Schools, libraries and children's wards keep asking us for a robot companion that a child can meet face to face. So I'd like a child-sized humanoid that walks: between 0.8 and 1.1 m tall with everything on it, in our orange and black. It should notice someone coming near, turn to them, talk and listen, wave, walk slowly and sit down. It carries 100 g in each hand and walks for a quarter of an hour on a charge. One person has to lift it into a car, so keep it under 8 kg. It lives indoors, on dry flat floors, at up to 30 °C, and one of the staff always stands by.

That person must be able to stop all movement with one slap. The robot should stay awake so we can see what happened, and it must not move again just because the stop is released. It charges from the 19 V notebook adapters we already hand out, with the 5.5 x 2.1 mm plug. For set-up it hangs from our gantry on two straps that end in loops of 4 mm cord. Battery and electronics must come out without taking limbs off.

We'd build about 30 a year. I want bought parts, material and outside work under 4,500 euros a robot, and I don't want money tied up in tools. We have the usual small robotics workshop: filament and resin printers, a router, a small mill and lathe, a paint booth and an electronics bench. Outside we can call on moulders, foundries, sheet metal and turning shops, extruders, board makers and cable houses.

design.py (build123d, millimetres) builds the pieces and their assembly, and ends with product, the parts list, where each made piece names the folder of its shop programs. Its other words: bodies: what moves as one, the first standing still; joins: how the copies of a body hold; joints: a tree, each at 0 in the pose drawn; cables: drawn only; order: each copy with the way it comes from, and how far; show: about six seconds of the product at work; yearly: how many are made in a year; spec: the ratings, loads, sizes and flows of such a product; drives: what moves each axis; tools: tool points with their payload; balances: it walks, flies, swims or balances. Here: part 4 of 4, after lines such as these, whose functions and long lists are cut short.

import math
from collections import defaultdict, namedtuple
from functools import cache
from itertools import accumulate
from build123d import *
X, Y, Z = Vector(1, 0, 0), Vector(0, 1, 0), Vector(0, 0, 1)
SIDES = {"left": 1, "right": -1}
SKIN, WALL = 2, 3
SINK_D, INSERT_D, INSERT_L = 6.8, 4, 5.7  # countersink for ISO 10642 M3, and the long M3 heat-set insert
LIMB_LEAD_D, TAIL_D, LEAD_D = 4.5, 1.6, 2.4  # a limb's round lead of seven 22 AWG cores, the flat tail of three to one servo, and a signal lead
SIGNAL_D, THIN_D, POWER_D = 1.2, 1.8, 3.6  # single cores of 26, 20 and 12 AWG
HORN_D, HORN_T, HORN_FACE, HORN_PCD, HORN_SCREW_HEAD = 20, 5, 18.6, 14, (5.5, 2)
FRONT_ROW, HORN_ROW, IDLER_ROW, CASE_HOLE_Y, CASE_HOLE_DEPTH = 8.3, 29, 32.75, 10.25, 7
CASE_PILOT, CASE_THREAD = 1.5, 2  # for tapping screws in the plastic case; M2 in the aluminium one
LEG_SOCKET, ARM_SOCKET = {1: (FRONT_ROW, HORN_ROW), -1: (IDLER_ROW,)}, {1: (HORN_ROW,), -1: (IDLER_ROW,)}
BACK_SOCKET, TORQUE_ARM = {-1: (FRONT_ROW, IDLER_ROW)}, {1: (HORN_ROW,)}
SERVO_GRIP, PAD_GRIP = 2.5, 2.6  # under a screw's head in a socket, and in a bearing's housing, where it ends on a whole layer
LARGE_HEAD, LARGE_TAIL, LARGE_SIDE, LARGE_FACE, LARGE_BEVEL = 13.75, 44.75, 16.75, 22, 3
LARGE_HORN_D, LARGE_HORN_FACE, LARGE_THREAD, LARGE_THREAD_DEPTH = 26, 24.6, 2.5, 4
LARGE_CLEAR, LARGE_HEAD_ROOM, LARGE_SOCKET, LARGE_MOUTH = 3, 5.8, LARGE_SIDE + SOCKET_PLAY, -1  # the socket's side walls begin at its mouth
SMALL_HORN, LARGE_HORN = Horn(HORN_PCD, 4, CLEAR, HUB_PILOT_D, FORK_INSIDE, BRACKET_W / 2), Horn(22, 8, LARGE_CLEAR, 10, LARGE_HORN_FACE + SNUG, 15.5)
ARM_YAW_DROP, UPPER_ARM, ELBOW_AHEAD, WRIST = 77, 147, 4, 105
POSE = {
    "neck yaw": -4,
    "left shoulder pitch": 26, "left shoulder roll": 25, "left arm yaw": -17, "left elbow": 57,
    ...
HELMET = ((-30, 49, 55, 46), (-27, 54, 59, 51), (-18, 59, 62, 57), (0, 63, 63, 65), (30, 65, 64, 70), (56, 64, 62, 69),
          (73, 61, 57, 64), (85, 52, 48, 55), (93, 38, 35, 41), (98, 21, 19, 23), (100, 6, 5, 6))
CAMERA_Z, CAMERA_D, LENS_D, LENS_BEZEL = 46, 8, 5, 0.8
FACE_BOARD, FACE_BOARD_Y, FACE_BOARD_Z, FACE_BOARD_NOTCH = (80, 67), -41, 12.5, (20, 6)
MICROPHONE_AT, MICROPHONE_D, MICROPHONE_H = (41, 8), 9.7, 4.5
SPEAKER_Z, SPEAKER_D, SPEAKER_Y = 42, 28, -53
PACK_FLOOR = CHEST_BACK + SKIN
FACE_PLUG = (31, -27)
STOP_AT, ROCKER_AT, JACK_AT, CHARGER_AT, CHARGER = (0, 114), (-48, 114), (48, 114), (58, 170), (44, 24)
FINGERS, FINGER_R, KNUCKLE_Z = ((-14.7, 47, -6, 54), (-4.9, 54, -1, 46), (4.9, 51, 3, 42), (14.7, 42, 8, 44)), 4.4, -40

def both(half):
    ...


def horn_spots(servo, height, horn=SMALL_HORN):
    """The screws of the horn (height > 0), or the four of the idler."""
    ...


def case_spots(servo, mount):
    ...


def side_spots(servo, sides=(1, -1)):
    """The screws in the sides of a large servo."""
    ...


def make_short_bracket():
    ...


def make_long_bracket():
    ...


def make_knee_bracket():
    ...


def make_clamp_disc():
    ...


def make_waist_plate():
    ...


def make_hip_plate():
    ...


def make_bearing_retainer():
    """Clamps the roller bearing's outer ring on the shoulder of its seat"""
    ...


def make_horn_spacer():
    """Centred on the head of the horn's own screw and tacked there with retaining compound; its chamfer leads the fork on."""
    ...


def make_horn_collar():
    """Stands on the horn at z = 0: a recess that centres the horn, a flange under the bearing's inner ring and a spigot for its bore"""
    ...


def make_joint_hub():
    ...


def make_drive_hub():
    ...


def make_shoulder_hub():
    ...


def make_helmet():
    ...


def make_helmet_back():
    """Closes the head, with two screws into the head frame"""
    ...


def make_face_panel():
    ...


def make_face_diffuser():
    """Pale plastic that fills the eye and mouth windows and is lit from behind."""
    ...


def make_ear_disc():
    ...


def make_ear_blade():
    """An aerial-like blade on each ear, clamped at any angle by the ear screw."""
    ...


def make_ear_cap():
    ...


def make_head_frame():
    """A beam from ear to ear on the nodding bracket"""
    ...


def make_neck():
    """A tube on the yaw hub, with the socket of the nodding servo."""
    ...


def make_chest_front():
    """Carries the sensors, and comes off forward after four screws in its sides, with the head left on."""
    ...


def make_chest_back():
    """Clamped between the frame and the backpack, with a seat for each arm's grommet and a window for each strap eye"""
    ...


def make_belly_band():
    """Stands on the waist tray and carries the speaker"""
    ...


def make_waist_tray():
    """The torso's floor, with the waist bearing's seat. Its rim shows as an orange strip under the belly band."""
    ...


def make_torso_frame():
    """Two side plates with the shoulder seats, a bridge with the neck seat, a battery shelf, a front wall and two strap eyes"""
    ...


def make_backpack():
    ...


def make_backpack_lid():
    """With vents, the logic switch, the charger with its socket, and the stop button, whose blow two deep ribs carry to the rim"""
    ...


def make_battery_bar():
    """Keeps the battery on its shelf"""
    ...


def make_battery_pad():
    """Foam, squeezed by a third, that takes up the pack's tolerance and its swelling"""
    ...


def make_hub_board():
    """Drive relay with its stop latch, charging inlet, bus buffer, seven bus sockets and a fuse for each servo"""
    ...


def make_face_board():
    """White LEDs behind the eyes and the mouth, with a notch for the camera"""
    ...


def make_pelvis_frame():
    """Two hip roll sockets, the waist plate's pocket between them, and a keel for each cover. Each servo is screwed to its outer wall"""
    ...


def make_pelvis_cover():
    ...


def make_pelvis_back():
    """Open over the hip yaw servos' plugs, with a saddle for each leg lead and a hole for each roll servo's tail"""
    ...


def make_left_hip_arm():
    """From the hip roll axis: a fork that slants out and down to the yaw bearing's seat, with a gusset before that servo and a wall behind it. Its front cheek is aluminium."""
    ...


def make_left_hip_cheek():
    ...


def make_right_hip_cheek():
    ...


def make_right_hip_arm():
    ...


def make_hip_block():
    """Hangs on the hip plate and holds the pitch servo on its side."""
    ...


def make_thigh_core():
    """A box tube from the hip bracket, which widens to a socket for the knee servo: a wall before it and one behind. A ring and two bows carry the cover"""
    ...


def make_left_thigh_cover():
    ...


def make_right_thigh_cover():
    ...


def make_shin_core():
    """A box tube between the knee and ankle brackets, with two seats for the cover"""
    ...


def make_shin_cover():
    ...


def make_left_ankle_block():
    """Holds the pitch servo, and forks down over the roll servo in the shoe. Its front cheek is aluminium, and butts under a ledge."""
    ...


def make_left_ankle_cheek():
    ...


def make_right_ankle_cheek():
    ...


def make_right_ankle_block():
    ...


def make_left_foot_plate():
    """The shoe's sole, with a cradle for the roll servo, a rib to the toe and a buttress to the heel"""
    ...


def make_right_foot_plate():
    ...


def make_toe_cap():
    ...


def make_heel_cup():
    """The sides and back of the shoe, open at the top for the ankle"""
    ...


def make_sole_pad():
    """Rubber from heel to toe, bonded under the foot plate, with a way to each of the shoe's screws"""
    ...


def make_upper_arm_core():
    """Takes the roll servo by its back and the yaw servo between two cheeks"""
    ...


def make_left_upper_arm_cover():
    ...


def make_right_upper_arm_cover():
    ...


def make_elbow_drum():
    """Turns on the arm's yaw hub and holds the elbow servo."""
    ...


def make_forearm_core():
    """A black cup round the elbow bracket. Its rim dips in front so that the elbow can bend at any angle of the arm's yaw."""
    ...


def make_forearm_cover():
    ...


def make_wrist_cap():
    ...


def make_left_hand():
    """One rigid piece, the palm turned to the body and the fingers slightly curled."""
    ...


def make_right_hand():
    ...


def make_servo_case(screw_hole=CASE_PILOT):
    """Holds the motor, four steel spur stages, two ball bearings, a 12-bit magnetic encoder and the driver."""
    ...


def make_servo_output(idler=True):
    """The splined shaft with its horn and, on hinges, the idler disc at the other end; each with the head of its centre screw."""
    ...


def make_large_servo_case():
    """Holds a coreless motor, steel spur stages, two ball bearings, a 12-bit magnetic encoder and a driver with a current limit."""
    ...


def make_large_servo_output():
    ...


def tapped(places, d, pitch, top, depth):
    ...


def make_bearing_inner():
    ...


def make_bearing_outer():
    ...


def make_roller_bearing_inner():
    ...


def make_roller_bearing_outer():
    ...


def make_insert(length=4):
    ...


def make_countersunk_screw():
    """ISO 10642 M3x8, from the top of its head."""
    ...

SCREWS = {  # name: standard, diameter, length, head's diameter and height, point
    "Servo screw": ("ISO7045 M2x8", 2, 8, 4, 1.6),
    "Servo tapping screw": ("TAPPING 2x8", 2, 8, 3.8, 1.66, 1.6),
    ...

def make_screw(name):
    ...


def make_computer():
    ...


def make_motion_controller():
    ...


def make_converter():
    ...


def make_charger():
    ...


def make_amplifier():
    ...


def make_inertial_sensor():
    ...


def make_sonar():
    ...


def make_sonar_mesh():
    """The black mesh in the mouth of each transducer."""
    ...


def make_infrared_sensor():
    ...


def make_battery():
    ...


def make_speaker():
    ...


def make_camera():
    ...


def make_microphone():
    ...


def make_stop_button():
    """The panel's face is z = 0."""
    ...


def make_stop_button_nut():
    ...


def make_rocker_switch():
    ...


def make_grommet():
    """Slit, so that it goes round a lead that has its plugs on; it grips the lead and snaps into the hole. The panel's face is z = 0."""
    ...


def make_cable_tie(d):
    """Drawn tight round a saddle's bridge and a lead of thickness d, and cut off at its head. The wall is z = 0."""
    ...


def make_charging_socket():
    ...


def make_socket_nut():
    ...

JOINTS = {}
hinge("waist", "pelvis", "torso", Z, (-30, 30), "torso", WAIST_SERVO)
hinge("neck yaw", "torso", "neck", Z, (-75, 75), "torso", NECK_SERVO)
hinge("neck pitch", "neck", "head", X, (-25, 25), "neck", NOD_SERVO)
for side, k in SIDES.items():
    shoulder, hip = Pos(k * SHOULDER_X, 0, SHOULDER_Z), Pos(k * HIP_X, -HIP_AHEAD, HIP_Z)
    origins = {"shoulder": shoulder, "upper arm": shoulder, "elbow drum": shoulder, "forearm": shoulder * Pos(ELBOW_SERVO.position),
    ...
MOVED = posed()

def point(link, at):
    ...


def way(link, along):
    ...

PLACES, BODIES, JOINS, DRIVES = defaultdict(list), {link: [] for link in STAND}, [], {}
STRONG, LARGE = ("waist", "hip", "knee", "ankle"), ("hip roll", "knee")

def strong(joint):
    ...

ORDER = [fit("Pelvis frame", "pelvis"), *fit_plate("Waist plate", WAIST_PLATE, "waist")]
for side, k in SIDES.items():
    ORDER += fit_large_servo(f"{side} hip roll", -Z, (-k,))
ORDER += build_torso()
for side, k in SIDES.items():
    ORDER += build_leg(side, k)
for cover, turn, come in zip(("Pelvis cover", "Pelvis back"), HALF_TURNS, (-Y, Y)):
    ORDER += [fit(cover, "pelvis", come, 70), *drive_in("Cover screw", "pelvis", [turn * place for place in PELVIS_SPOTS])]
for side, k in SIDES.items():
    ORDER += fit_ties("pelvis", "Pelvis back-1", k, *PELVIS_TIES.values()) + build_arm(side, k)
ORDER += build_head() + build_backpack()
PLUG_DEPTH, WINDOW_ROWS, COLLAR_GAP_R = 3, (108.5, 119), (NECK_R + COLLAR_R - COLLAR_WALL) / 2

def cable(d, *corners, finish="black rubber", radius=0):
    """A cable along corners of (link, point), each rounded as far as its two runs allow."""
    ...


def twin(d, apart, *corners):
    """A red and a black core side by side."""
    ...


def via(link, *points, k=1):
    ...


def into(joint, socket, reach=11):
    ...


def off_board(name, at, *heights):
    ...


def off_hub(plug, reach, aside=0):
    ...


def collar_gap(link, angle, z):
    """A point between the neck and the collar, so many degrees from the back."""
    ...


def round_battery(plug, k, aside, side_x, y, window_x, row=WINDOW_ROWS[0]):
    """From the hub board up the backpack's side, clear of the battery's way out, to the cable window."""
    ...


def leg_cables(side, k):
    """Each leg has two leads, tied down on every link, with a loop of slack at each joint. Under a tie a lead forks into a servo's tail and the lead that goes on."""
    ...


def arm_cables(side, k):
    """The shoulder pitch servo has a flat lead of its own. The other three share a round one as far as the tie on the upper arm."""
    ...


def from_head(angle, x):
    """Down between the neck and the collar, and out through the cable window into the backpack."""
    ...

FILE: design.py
def trunk_cables():
    t, (low, high) = "torso", WINDOW_ROWS
    controller = lambda u, v, reach: off_board("Motion controller", (u, v), reach, 8.5)
    computer = lambda u, reach: off_board("Computer", (u, 24.5), reach, 8.5)
    return [
        # a flat lead to each servo of the waist and the neck
        cable(TAIL_D, *round_battery("spine", 1, 3, 49, 104, 9), *via(t, (9, 0, low), (9, -4, 58)), *into("waist", 1, 13.5)),
        cable(TAIL_D, *round_battery("spine", -1, 0, 47, 102.5, 9), *via(t, (-9, 36, low), (-4, 24, 119)), *into("neck yaw", -1, 16)),
        cable(TAIL_D, *round_battery("spine", -1, 3, 50, 104.5, 15, low + 1.5), *via(t, (-14, 30, low + 6), (-18, 20, 130), (-24, 16, 150)), collar_gap(t, -58, 174), collar_gap("neck", -58, 41),
              *via("neck", (-31, 21, 56)), *into("neck pitch", -1, 16)),
        # power
        *twin(POWER_D, -X * 7.2, *via(t, (41, PACK_FLOOR, 78), (41, 91, 78)), *off_hub("battery", 27)[::-1]),
        *twin(THIN_D, X * 2.5, *off_hub("converter", 16), *via(t, (-53, 80, 74), (-53, 78, 104), (-24, 83, 132)), *off_board("Converter", (-21, -3), 20, 9)),
        *twin(THIN_D, Z * 2.5, *off_board("Converter", (21, 3), 9, 18), *computer(-31, 18)),
        *twin(THIN_D, Z * 2.5, *off_board("Converter", (21, -1), 9, 18), *controller(-16.5, 17, 18)),
        # the lid's leads have slack to lift it off and unplug them
        *twin(THIN_D, (X + Y) * 1.9, *via(t, (STOP_AT[0], 102, STOP_AT[1] + 7.5), (STOP_AT[0], 102, 150), (-64, 103, 150), (-66, 103, 62)), *off_hub("stop", 22)[::-1]),
        *twin(THIN_D, (X + Y) * 1.9, *via(t, (ROCKER_AT[0], 105.4, ROCKER_AT[1] + 1), (ROCKER_AT[0], 92, ROCKER_AT[1] + 1), (-44, 96, 140), (-62, 94, 140), (-61, 94, 70), (-32, 92, 66)),
              *off_hub("switch", 18)[::-1]),
        *twin(THIN_D, X * 2.5, *via(t, (JACK_AT[0], 109.5, JACK_AT[1]), (JACK_AT[0], 96, JACK_AT[1])), *off_board("Charger", (-18, 0), 17, 9)),
        *twin(THIN_D, X * 2.5, *off_board("Charger", (18, 0), 9, 26), *via(t, (66, 87, 160), (66, 87, 64)), *off_hub("charger", 22)[::-1]),
        # signals
        cable(LEAD_D, *off_hub("controller", 21), *controller(16.5, -15, 21)),
        cable(LEAD_D, *computer(-18, 20)[::-1], *controller(-16.5, 11, 20)),
        cable(LEAD_D, *off_board("Inertial sensor", (0, -6), 6, 44),
              *via(t, (-7, -8, 72), (-7, -8, low), (-7, 62, low), (-10, 76, 116), (-30, 86, 114), (-56, 88, 130)), *controller(16.5, -8, 26)),
        cable(LEAD_D, *off_board("Infrared sensor", (0, -5), 7, 40), *via(t, (-3, -14, 106), (-3, 50, 107), (-3, 78, 119), (-26, 88, 128)),
              *controller(-16.5, -18, 24)),
        cable(LEAD_D, *off_board("Sonar", (0, -8), 6, 15), *via(t, (0, -19, high), (3, 0, high), (5, 30, high), (2, 76, high + 2), (-8, 90, 140)),
              *controller(-16.5, -12, 28)),
        cable(LEAD_D, *computer(10, 19)[::-1], *via(t, (5, 77, high - 5), (5, -17, high - 5), (4, -22, 132), (3.5, -49, 132)),
              *off_board("Amplifier", (3.5, 9.5), 17, 8)),
        *twin(THIN_D, X * 3.5, *off_board("Amplifier", (-4, -9), 8, 16.5),
              *via(t, (-6, -44, 62), (-6, -31, 56), (-4, -31, SPEAKER_Z), (-4, SPEAKER_Y + 10, SPEAKER_Z))),
        cable(LEAD_D, *via("head", (0, -43.5, CAMERA_Z + 2), (0, -30, CAMERA_Z + 2), (-34, -22, 24), (-38, 10, 2), (-22, 28, -12)), *from_head(-42, -15),
              *via(t, (-15, 66, high), (-25, 72, high - 4), (-25, 72, 99), (38, 72, 99)), *off_board("Computer", (44, 0), 7)),
        cable(LEAD_D, *via("head", (FACE_PLUG[0], FACE_BOARD_Y, FACE_BOARD_Z + FACE_PLUG[1]), (33, 12, -14), (20, 27, -14)), *from_head(42, 9),
              *via(t, (9, 80, high), (0, 97, 150)), *controller(16.5, 0, 33)),
        *twin(SIGNAL_D, (X - Y) * 1.3, *via("head", (*MICROPHONE_AT, HELMET[0][0] + WALL + MICROPHONE_H), (*MICROPHONE_AT, 0), (36, -22, 24), (5.5, -28, CAMERA_Z + 2), (5.5, -43.5, CAMERA_Z + 2))),
    ]


CABLES = [*(lead for side, k in SIDES.items() for lead in leg_cables(side, k) + arm_cables(side, k)), *trunk_cables()]


def copies(piece, shape):
    return [place * shape for place in PLACES[piece]]


if __name__ == "__main__":
    assembly = Compound(children=[
        *copies("Pelvis frame", make_pelvis_frame()),  # Pelvis frame
        *copies("Large servo case", make_large_servo_case()),  # Large servo case
        *copies("Large servo horns", make_large_servo_output()),  # Large servo horns
        *copies("Leg servo case", make_servo_case(CASE_THREAD)),  # Leg servo case
        *copies("Leg servo horns", make_servo_output()),  # Leg servo horns
        *copies("Waist tray", make_waist_tray()),  # Waist tray
        *copies("Leg servo horn", make_servo_output(idler=False)),  # Leg servo horn
        *copies("Bearing outer ring", make_bearing_outer()),  # Bearing outer ring
        *copies("Bearing inner ring", make_bearing_inner()),  # Bearing inner ring
        *copies("Roller bearing outer ring", make_roller_bearing_outer()),  # Roller bearing outer ring
        *copies("Roller bearing inner ring", make_roller_bearing_inner()),  # Roller bearing inner ring
        *copies("Bearing retainer", make_bearing_retainer()),  # Bearing retainer
        *copies("Horn collar", make_horn_collar()),  # Horn collar
        *copies("Horn spacer", make_horn_spacer()),  # Horn spacer
        *copies("Drive hub", make_drive_hub()),  # Drive hub
        *copies("Waist plate", make_waist_plate()),  # Waist plate
        *copies("Hip plate", make_hip_plate()),  # Hip plate
        *copies("Left hip cheek", make_left_hip_cheek()),  # Left hip cheek
        *copies("Right hip cheek", make_right_hip_cheek()),  # Right hip cheek
        *copies("Left ankle cheek", make_left_ankle_cheek()),  # Left ankle cheek
        *copies("Right ankle cheek", make_right_ankle_cheek()),  # Right ankle cheek
        *copies("Inertial sensor", make_inertial_sensor()),  # Inertial sensor
        *copies("Belly band", make_belly_band()),  # Belly band
        *copies("Speaker", make_speaker()),  # Speaker
        *copies("Chest front", make_chest_front()),  # Chest front
        *copies("Sonar", make_sonar()),  # Sonar
        *copies("Sonar mesh", make_sonar_mesh()),  # Sonar mesh
        *copies("Infrared sensor", make_infrared_sensor()),  # Infrared sensor
        *copies("Chest back", make_chest_back()),  # Chest back
        *copies("Grommet", make_grommet()),  # Grommet
        *copies("Torso frame", make_torso_frame()),  # Torso frame
        *copies("Battery pad", make_battery_pad()),  # Battery pad
        *copies("Arm servo case", make_servo_case()),  # Arm servo case
        *copies("Arm servo horn", make_servo_output(idler=False)),  # Arm servo horn
        *copies("Amplifier", make_amplifier()),  # Amplifier
        *copies("Joint hub", make_joint_hub()),  # Joint hub
        *copies("Left foot plate", make_left_foot_plate()),  # Left foot plate
        *copies("Left ankle block", make_left_ankle_block()),  # Left ankle block
        *copies("Toe cap", make_toe_cap()),  # Toe cap
        *copies("Heel cup", make_heel_cup()),  # Heel cup
        *copies("Sole pad", make_sole_pad()),  # Sole pad
        *copies("Shin core", make_shin_core()),  # Shin core
        *copies("Long bracket", make_long_bracket()),  # Long bracket
        *copies("Knee bracket", make_knee_bracket()),  # Knee bracket
        *copies("Clamp disc", make_clamp_disc()),  # Clamp disc
        *copies("Short bracket", make_short_bracket()),  # Short bracket
        *copies("Shin cover", make_shin_cover()),  # Shin cover
        *copies("Thigh core", make_thigh_core()),  # Thigh core
        *copies("Left thigh cover", make_left_thigh_cover()),  # Left thigh cover
        *copies("Left hip arm", make_left_hip_arm()),  # Left hip arm
        *copies("Hip block", make_hip_block()),  # Hip block
        *copies("Right foot plate", make_right_foot_plate()),  # Right foot plate
        *copies("Right ankle block", make_right_ankle_block()),  # Right ankle block
        *copies("Right thigh cover", make_right_thigh_cover()),  # Right thigh cover
        *copies("Right hip arm", make_right_hip_arm()),  # Right hip arm
        *copies("Pelvis cover", make_pelvis_cover()),  # Pelvis cover
        *copies("Pelvis back", make_pelvis_back()),  # Pelvis back
        *copies("Lead tie", make_cable_tie(LIMB_LEAD_D)),  # Lead tie
        *copies("Tail tie", make_cable_tie(TAIL_D)),  # Tail tie
        *copies("Wrist cap", make_wrist_cap()),  # Wrist cap
        *copies("Left hand", make_left_hand()),  # Left hand
        *copies("Forearm core", make_forearm_core()),  # Forearm core
        *copies("Forearm cover", make_forearm_cover()),  # Forearm cover
        *copies("Upper arm core", make_upper_arm_core()),  # Upper arm core
        *copies("Arm servo horns", make_servo_output()),  # Arm servo horns
        *copies("Elbow drum", make_elbow_drum()),  # Elbow drum
        *copies("Left upper arm cover", make_left_upper_arm_cover()),  # Left upper arm cover
        *copies("Shoulder hub", make_shoulder_hub()),  # Shoulder hub
        *copies("Right hand", make_right_hand()),  # Right hand
        *copies("Right upper arm cover", make_right_upper_arm_cover()),  # Right upper arm cover
        *copies("Neck", make_neck()),  # Neck
        *copies("Head frame", make_head_frame()),  # Head frame
        *copies("Face panel", make_face_panel()),  # Face panel
        *copies("Face diffuser", make_face_diffuser()),  # Face diffuser
        *copies("Camera", make_camera()),  # Camera
        *copies("Face board", make_face_board()),  # Face board
        *copies("Helmet", make_helmet()),  # Helmet
        *copies("Microphone", make_microphone()),  # Microphone
        *copies("Helmet back", make_helmet_back()),  # Helmet back
        *copies("Ear disc", make_ear_disc()),  # Ear disc
        *copies("Ear blade", make_ear_blade()),  # Ear blade
        *copies("Ear cap", make_ear_cap()),  # Ear cap
        *copies("Backpack", make_backpack()),  # Backpack
        *copies("Insert", make_insert()),  # Insert
        *copies("Long insert", make_insert(INSERT_L)),  # Long insert
        *copies("Hub board", make_hub_board()),  # Hub board
        *copies("Computer", make_computer()),  # Computer
        *copies("Motion controller", make_motion_controller()),  # Motion controller
        *copies("Converter", make_converter()),  # Converter
        *copies("Battery", make_battery()),  # Battery
        *copies("Battery bar", make_battery_bar()),  # Battery bar
        *copies("Backpack lid", make_backpack_lid()),  # Backpack lid
        *copies("Charger", make_charger()),  # Charger
        *copies("Stop button", make_stop_button()),  # Stop button
        *copies("Stop button nut", make_stop_button_nut()),  # Stop button nut
        *copies("Logic switch", make_rocker_switch()),  # Logic switch
        *copies("Charging socket", make_charging_socket()),  # Charging socket
        *copies("Socket nut", make_socket_nut()),  # Socket nut
        *copies("Servo screw", make_screw("Servo screw")),  # Servo screw
        *copies("Large servo screw", make_screw("Large servo screw")),  # Large servo screw
        *copies("Servo tapping screw", make_screw("Servo tapping screw")),  # Servo tapping screw
        *copies("Board screw", make_screw("Board screw")),  # Board screw
        *copies("Cover screw", make_screw("Cover screw")),  # Cover screw
        *copies("Sensor screw", make_screw("Sensor screw")),  # Sensor screw
        *copies("Frame screw", make_screw("Frame screw")),  # Frame screw
        *copies("Hub screw", make_screw("Hub screw")),  # Hub screw
        *copies("Fork screw", make_screw("Fork screw")),  # Fork screw
        *copies("Horn screw", make_screw("Horn screw")),  # Horn screw
        *copies("Bracket screw", make_screw("Bracket screw")),  # Bracket screw
        *copies("Countersunk screw", make_countersunk_screw()),  # Countersunk screw
        *copies("Shoulder screw", make_screw("Shoulder screw")),  # Shoulder screw
        *copies("Ear screw", make_screw("Ear screw")),  # Ear screw
    ])

ORANGE, BLACK = "#e8420f paint", "#141416 paint"
FRAME_BLACK, ANODISED = "#1b1b1e plastic", "#202024 anodised"
ARM_SERVO = "serial bus servo Feetech STS3215 12 V 2.7 A, 2.9 N m, 345:1 steel gears, magnetic encoder"
LEG_SERVO = "serial bus servo Feetech STS3250 12 V 4.2 A, 4.9 N m, 345:1 steel gears, magnetic encoder"
LARGE_SERVO = "serial bus servo 12 V 4.4 A, 10.6 N m, 272:1 steel gears, magnetic encoder, current limit, 58.5 x 33.5 x 44"
CABLE_TIE = "cable tie 2.5 x 100"
ROLLER_BEARING = "crossed roller bearing RAU2005 20 x 31 x 5"
VOLTS = 11.1


def made(material, finish, *names):
    return {name: {"folder": name.lower().replace(" ", "_"), "material": material, "finish": finish} for name in names}


def bought(name, finish, grams, material="ABS", **more):
    return {"bought": name, "finish": finish, "material": material, "grams": grams, **more}


def left_and_right(*names):
    return [f"{side.capitalize()} {name}" for name in names for side in SIDES]


def servo_pieces(kind, name, grams, case, **more):
    horn = lambda *faces: tapped([place for face in faces for place in horn_spots(Pos(), face * HORN_FACE)], 3, 0.5, 0, HORN_T)
    return {
        f"{kind} case": bought(name, ANODISED if more else "#232327 plastic", grams - 6, case, **more),
        f"{kind} horns": bought(name, ANODISED, 8, "aluminium 6061-T6", threads=horn(1, -1)),
        f"{kind} horn": bought(name, ANODISED, 6, "aluminium 6061-T6", threads=horn(1)),
    }


def drive(joint):
    """The continuous torque, and the peak torque and free speed on the pack's voltage. A large servo gives 2.4 N m an amp: 1.3 A warms it to 60 C, and its limit is 2.5 A."""
    rated, stall, speed = (3.2, 10.6, 180) if joint.endswith(LARGE) else (1.6, 4.9, 450) if strong(joint) else (1, 2.9, 270)  # at 12 V
    return {"joint": joint, "by": DRIVES[joint], "rated": rated, "peak": min(round(stall * VOLTS / 12, 1), 6), "speed": round(speed * VOLTS / 12), "brake": False}


def move(seconds, **angles):
    return {"move": {(joint := name.replace("_", " ")): angle - POSE.get(joint, 0) for name, angle in angles.items()}, "seconds": seconds}


LEG_AXES, ARM_AXES = ("hip roll", "hip yaw", "hip pitch", "knee", "ankle pitch", "ankle roll"), ("shoulder pitch", "shoulder roll", "elbow")


def stride(seconds, left_leg, right_leg, left_arm, right_arm, **more):
    limbs = {"left": left_leg + left_arm, "right": right_leg + right_arm}
    return move(seconds, **{f"{side} {axis}": angle for side in SIDES for axis, angle in zip(LEG_AXES + ARM_AXES, limbs[side])}, **more)


product = {
    "name": "Companion humanoid",
    "yearly": 30,
    "pieces": {
        **made("PLA", ORANGE, "Helmet", "Helmet back", "Ear blade", "Chest front", "Chest back", "Backpack", "Backpack lid", "Forearm cover", "Shin cover",
               *left_and_right("upper arm cover", "thigh cover")),
        **made("PLA", BLACK, "Face panel", "Ear disc", "Ear cap", "Belly band", "Pelvis cover", "Pelvis back", "Wrist cap", "Toe cap", "Heel cup", *left_and_right("hand")),
        **made("PETG", ORANGE, "Waist tray"),
        **made("PETG", "#e4e6e8 plastic", "Face diffuser"),
        **made("PETG", FRAME_BLACK, "Head frame", "Neck", "Torso frame", "Battery bar", "Pelvis frame", "Hip block", "Thigh core", "Shin core",
               "Upper arm core", "Elbow drum", "Forearm core", *left_and_right("hip arm", "ankle block", "foot plate")),
        **made("aluminium 5052-H32", ANODISED, "Short bracket", "Long bracket", "Knee bracket", "Bearing retainer", "Waist plate", "Hip plate", *left_and_right("hip cheek", "ankle cheek")),
        **made("aluminium 5052-H32", "#c4161c anodised", "Clamp disc"),
        **made("aluminium 6061-T6", ANODISED, "Joint hub", "Drive hub", "Shoulder hub", "Horn collar"),
        **made("aluminium 6061-T6", "aluminium", "Horn spacer"),
        **made("rubber", "black rubber", "Sole pad"),
        **made("foam", "black foam", "Battery pad"),
        **made("FR4", "green plastic", "Hub board", "Face board"),
        **servo_pieces("Arm servo", ARM_SERVO, 55, "PA6-GF30"),
        **servo_pieces("Leg servo", LEG_SERVO, 78, "aluminium 6061-T6",
                       threads=tapped(case_spots(Pos(), LEG_SOCKET | BACK_SOCKET), CASE_THREAD, 0.4, -SERVO_GRIP, CASE_HOLE_DEPTH)),
        "Large servo case": bought(LARGE_SERVO, ANODISED, 153, "aluminium 6061-T6",
                                   threads=tapped(side_spots(Pos()), LARGE_THREAD, 0.45, LARGE_SIDE - LARGE_SOCKET - WALL, LARGE_THREAD_DEPTH)),
        "Large servo horns": bought(LARGE_SERVO, ANODISED, 12, "aluminium 6061-T6",
                                    threads=tapped([place for z in both(LARGE_HORN_FACE) for place in horn_spots(Pos(), z, LARGE_HORN)], LARGE_THREAD, 0.45, 0, LARGE_THREAD_DEPTH)),
        **{name: {"bought": sizes[0], "finish": "blackened steel"} for name, sizes in SCREWS.items()},
        "Bearing outer ring": {"bought": "BEARING 6804"},
        "Bearing inner ring": {"bought": "BEARING 6804"},
        "Roller bearing outer ring": bought(ROLLER_BEARING, "steel", 9, "bearing steel 100Cr6"),
        "Roller bearing inner ring": bought(ROLLER_BEARING, "steel", 6, "bearing steel 100Cr6"),
        "Countersunk screw": {"bought": "ISO10642 M3x8", "finish": "blackened steel"},
        "Long insert": {"bought": f"INSERT M3x{INSERT_L}"},
        "Grommet": bought("slit strain-relief grommet for a 12 mm hole and a 4.5 mm lead", "black rubber", 1, "rubber"),
        "Lead tie": bought(CABLE_TIE, "black plastic", 0.2, "PA6"),
        "Tail tie": bought(CABLE_TIE, "black plastic", 0.2, "PA6"),
        "Insert": {"bought": "INSERT M3x4"},
        "Logic switch": {"bought": "SWITCH rocker"},
        "Charging socket": {"bought": "JACK 5.5x2.1"},
        "Socket nut": {"bought": "ISO4035 M8x1"},
        "Stop button": bought("emergency stop button 22 mm, latching, break contact 24 V 3 A", "red plastic", 38,
                              threads=[{"male": True, "d": 22, "pitch": 1, "from": [0, 0, 0], "to": [0, 0, -SKIN - 12]}]),
        "Stop button nut": bought("ring nut M22x1", "black plastic", 2, threads=tapped([Pos()], 22, 1, 5, 5)),
        "Battery": bought("lithium polymer battery 11.1 V 3 Ah 60 A with 40 A protection board, balancer and thermistor", "#1f4fa8 plastic", 215),
        "Computer": bought("single-board computer 85 x 56, 5 V 5 W", "#1c7a3c plastic", 45, "FR4"),
        "Motion controller": bought("STM32F4 controller board 180 MHz, 5 V 0.5 W", "#20408c plastic", 14, "FR4"),
        "Converter": bought("step-down converter 12 V to 5 V 5 A", "#20408c plastic", 18, "FR4"),
        "Charger": bought("3S lithium charger module CN3763, 15 to 28 V in, 12.6 V 1.5 A CC/CV out, reverse blocking", "#20408c plastic", 12, "FR4"),

        "Amplifier": bought("I2S amplifier board 5 V 3 W", "#5a2a84 plastic", 4, "FR4"),
        "Inertial sensor": bought("six-axis inertial sensor board MPU-6050", "#20408c plastic", 2, "FR4"),
        "Sonar": bought("ultrasonic range sensor HC-SR04 5 V", "aluminium", 8, "FR4"),
        "Sonar mesh": bought("ultrasonic range sensor HC-SR04 5 V", "black plastic", 0.2),
        "Infrared sensor": bought("passive infrared sensor HC-SR501 5 V", "#dcdce6 plastic", 6, "FR4"),
        "Speaker": bought("speaker 28 mm 4 ohm 2 W", "black plastic", 8),
        "Camera": bought("USB camera module 5 V with microphone input", "#303034 plastic", 3),
        "Microphone": bought("electret microphone capsule 9.7 mm", "aluminium", 1, "aluminium 6061-T6"),
    },
    "bodies": BODIES,
    "joins": JOINS,
    "joints": [{"name": name, "type": "hinge", "on": j.on, "moves": j.moves, "at": (MOVED[j.on] * Pos(j.at)).position, "axis": way(j.on, j.axis),
                "range": [round(end - POSE.get(name, 0), 2) for end in j.range]} for name, j in JOINTS.items()],
    "drives": [drive(joint) for joint in JOINTS],
    "tools": [{"on": f"{side.capitalize()} hand-1", "at": point(f"{side} forearm", (-k * 10, 0, KNUCKLE_Z - WRIST)), "payload_kg": 0.1} for side, k in SIDES.items()],
    "balances": True,
    # Rail 1, 11.1 V 30 A: battery > 12 AWG > XT60 plug > 30 A blade fuse > 30 A drive relay > a 3 A time-lag fuse for each of the 23 servos > seven latching
    #   sockets of 5 A a pin, all on the hub board. Each servo has its own driver and encoder and no brake, and its own pair of 22 AWG cores from the hub
    #   to its 3 A plug, so that no fuse, core or plug carries a second servo. The servos on one socket share its data core:
    #   each hip (roll, yaw, pitch), each knee (knee, ankle pitch, ankle roll), each arm (shoulder pitch, shoulder roll, arm yaw, elbow), and the spine
    #   (waist, neck yaw, neck pitch). Peaks are 2.5 A in a large servo and in an arm servo, and 3.9 A in a leg servo, which shuts itself off after
    #   2 s of stall; the fuse bears that, and opens within a minute at 6 A.
    #   Walking takes about 8.5 A in all, and a stumble with all six axes of one leg at their peak 21 A. The motion controller reads each servo's current
    #   and temperature, and holds the sum to 25 A and a case to 60 C.
    # Rail 2, 11.1 V 3 A: battery, ahead of the main fuse > resettable fuse > logic switch > converter, the hub's 3.3 V regulator, and
    #   stop button > relay coil > latch. The stop button drops the drives and leaves the logic on; releasing it starts nothing, for only the
    #   controller sets the latch again, on command and with every servo's torque off. The logic switch drops both rails.
    #   With no brakes it hangs in two straps by the frame's eyes, or sits down, before it is switched off.
    # Rail 3, 5 V 5 A: converter > computer (1.5 A, with leads to the camera and the amplifier; the microphone hangs on the camera,
    #   the speaker on the amplifier) and motion controller (0.5 A, with leads to the sonar, infrared sensor, inertial sensor and face board).
    # Charging, 19 V 1.2 A from a notebook adapter (15 to 28 V will do): socket > charger in the lid, 1.5 A up to 4.2 V a cell, which also blocks the way back >
    #   3 A resettable fuse on the hub board > the battery's plug, protection board and balancer.
    # Serial leads link computer, controller and hub. Leads are drawn without their keyed plugs, and a limb's lead at its full size to its last tie
    "cables": CABLES,
    "order": ORDER,
    "show": [
        stride(0.8, (6, -1, -12.5, 4, 4.5, -5.5), (1.5, 0, 19.5, 27, 10.5, 2), (20, 22, 50), (-10, 35, 20)),
        stride(0.9, (13, -3, -17.5, 3, -8.5, -7.5), (-7, -0.5, 14.5, 35, 23.5, 10), (15, 20, 45), (0, 50, 25)),
        stride(0.5, (10, -6.5, 2, 40, 12, -15), (-6.5, -0.5, 9.5, 24, 17.5, 10), (10, 20, 40), (5, 50, 30)),
        stride(0.5, (4, 3.5, 21.5, 48.5, 24.5, -7.5), (-6.5, -0.5, 7.5, 16, 11.5, 9.5), (0, 20, 25), (10, 45, 40)),
        stride(0.5, (-0.5, 8, 12, 8, -1.5, -3), (-6, -0.5, 10, 21.5, 14.5, 9), (-15, 20, 15), (25, 35, 55), waist=8),
        stride(1.1, (-9.5, 7.5, 8, 19.5, 16, 9), (4, 0, -5.5, 8, 12.5, -4), (-10, 40, 20), (20, 20, 50), waist=0),
        stride(0.5, (-10.5, 7.5, 7, 16, 13.5, 10), (7, 4.5, 18, 45, 29.5, -7), (0, 45, 30), (10, 20, 40)),
        stride(0.5, (-10.5, 7.5, 9.5, 21, 15.5, 10), (6, 8.5, 3.5, 8, 6.5, -6.5), (5, 45, 35), (20, 20, 50)),
        stride(1, (-2.5, 8, 10, 20, 13.5, 2), (-2, 8, 10, 19.5, 13, 1.5), (10, 25, 45), (100, 35, 80), right_arm_yaw=-35, waist=-22, neck_yaw=-35, neck_pitch=14),
        move(0.5, right_arm_yaw=45, left_arm_yaw=25),
        move(0.5, right_arm_yaw=-45, neck_pitch=-10),
        move(0.5, right_arm_yaw=45, neck_yaw=20),
    ],
    "spec": {"grams": 5000, "volts": 11.1, "watts": 105, "run_hours": 0.25},
}
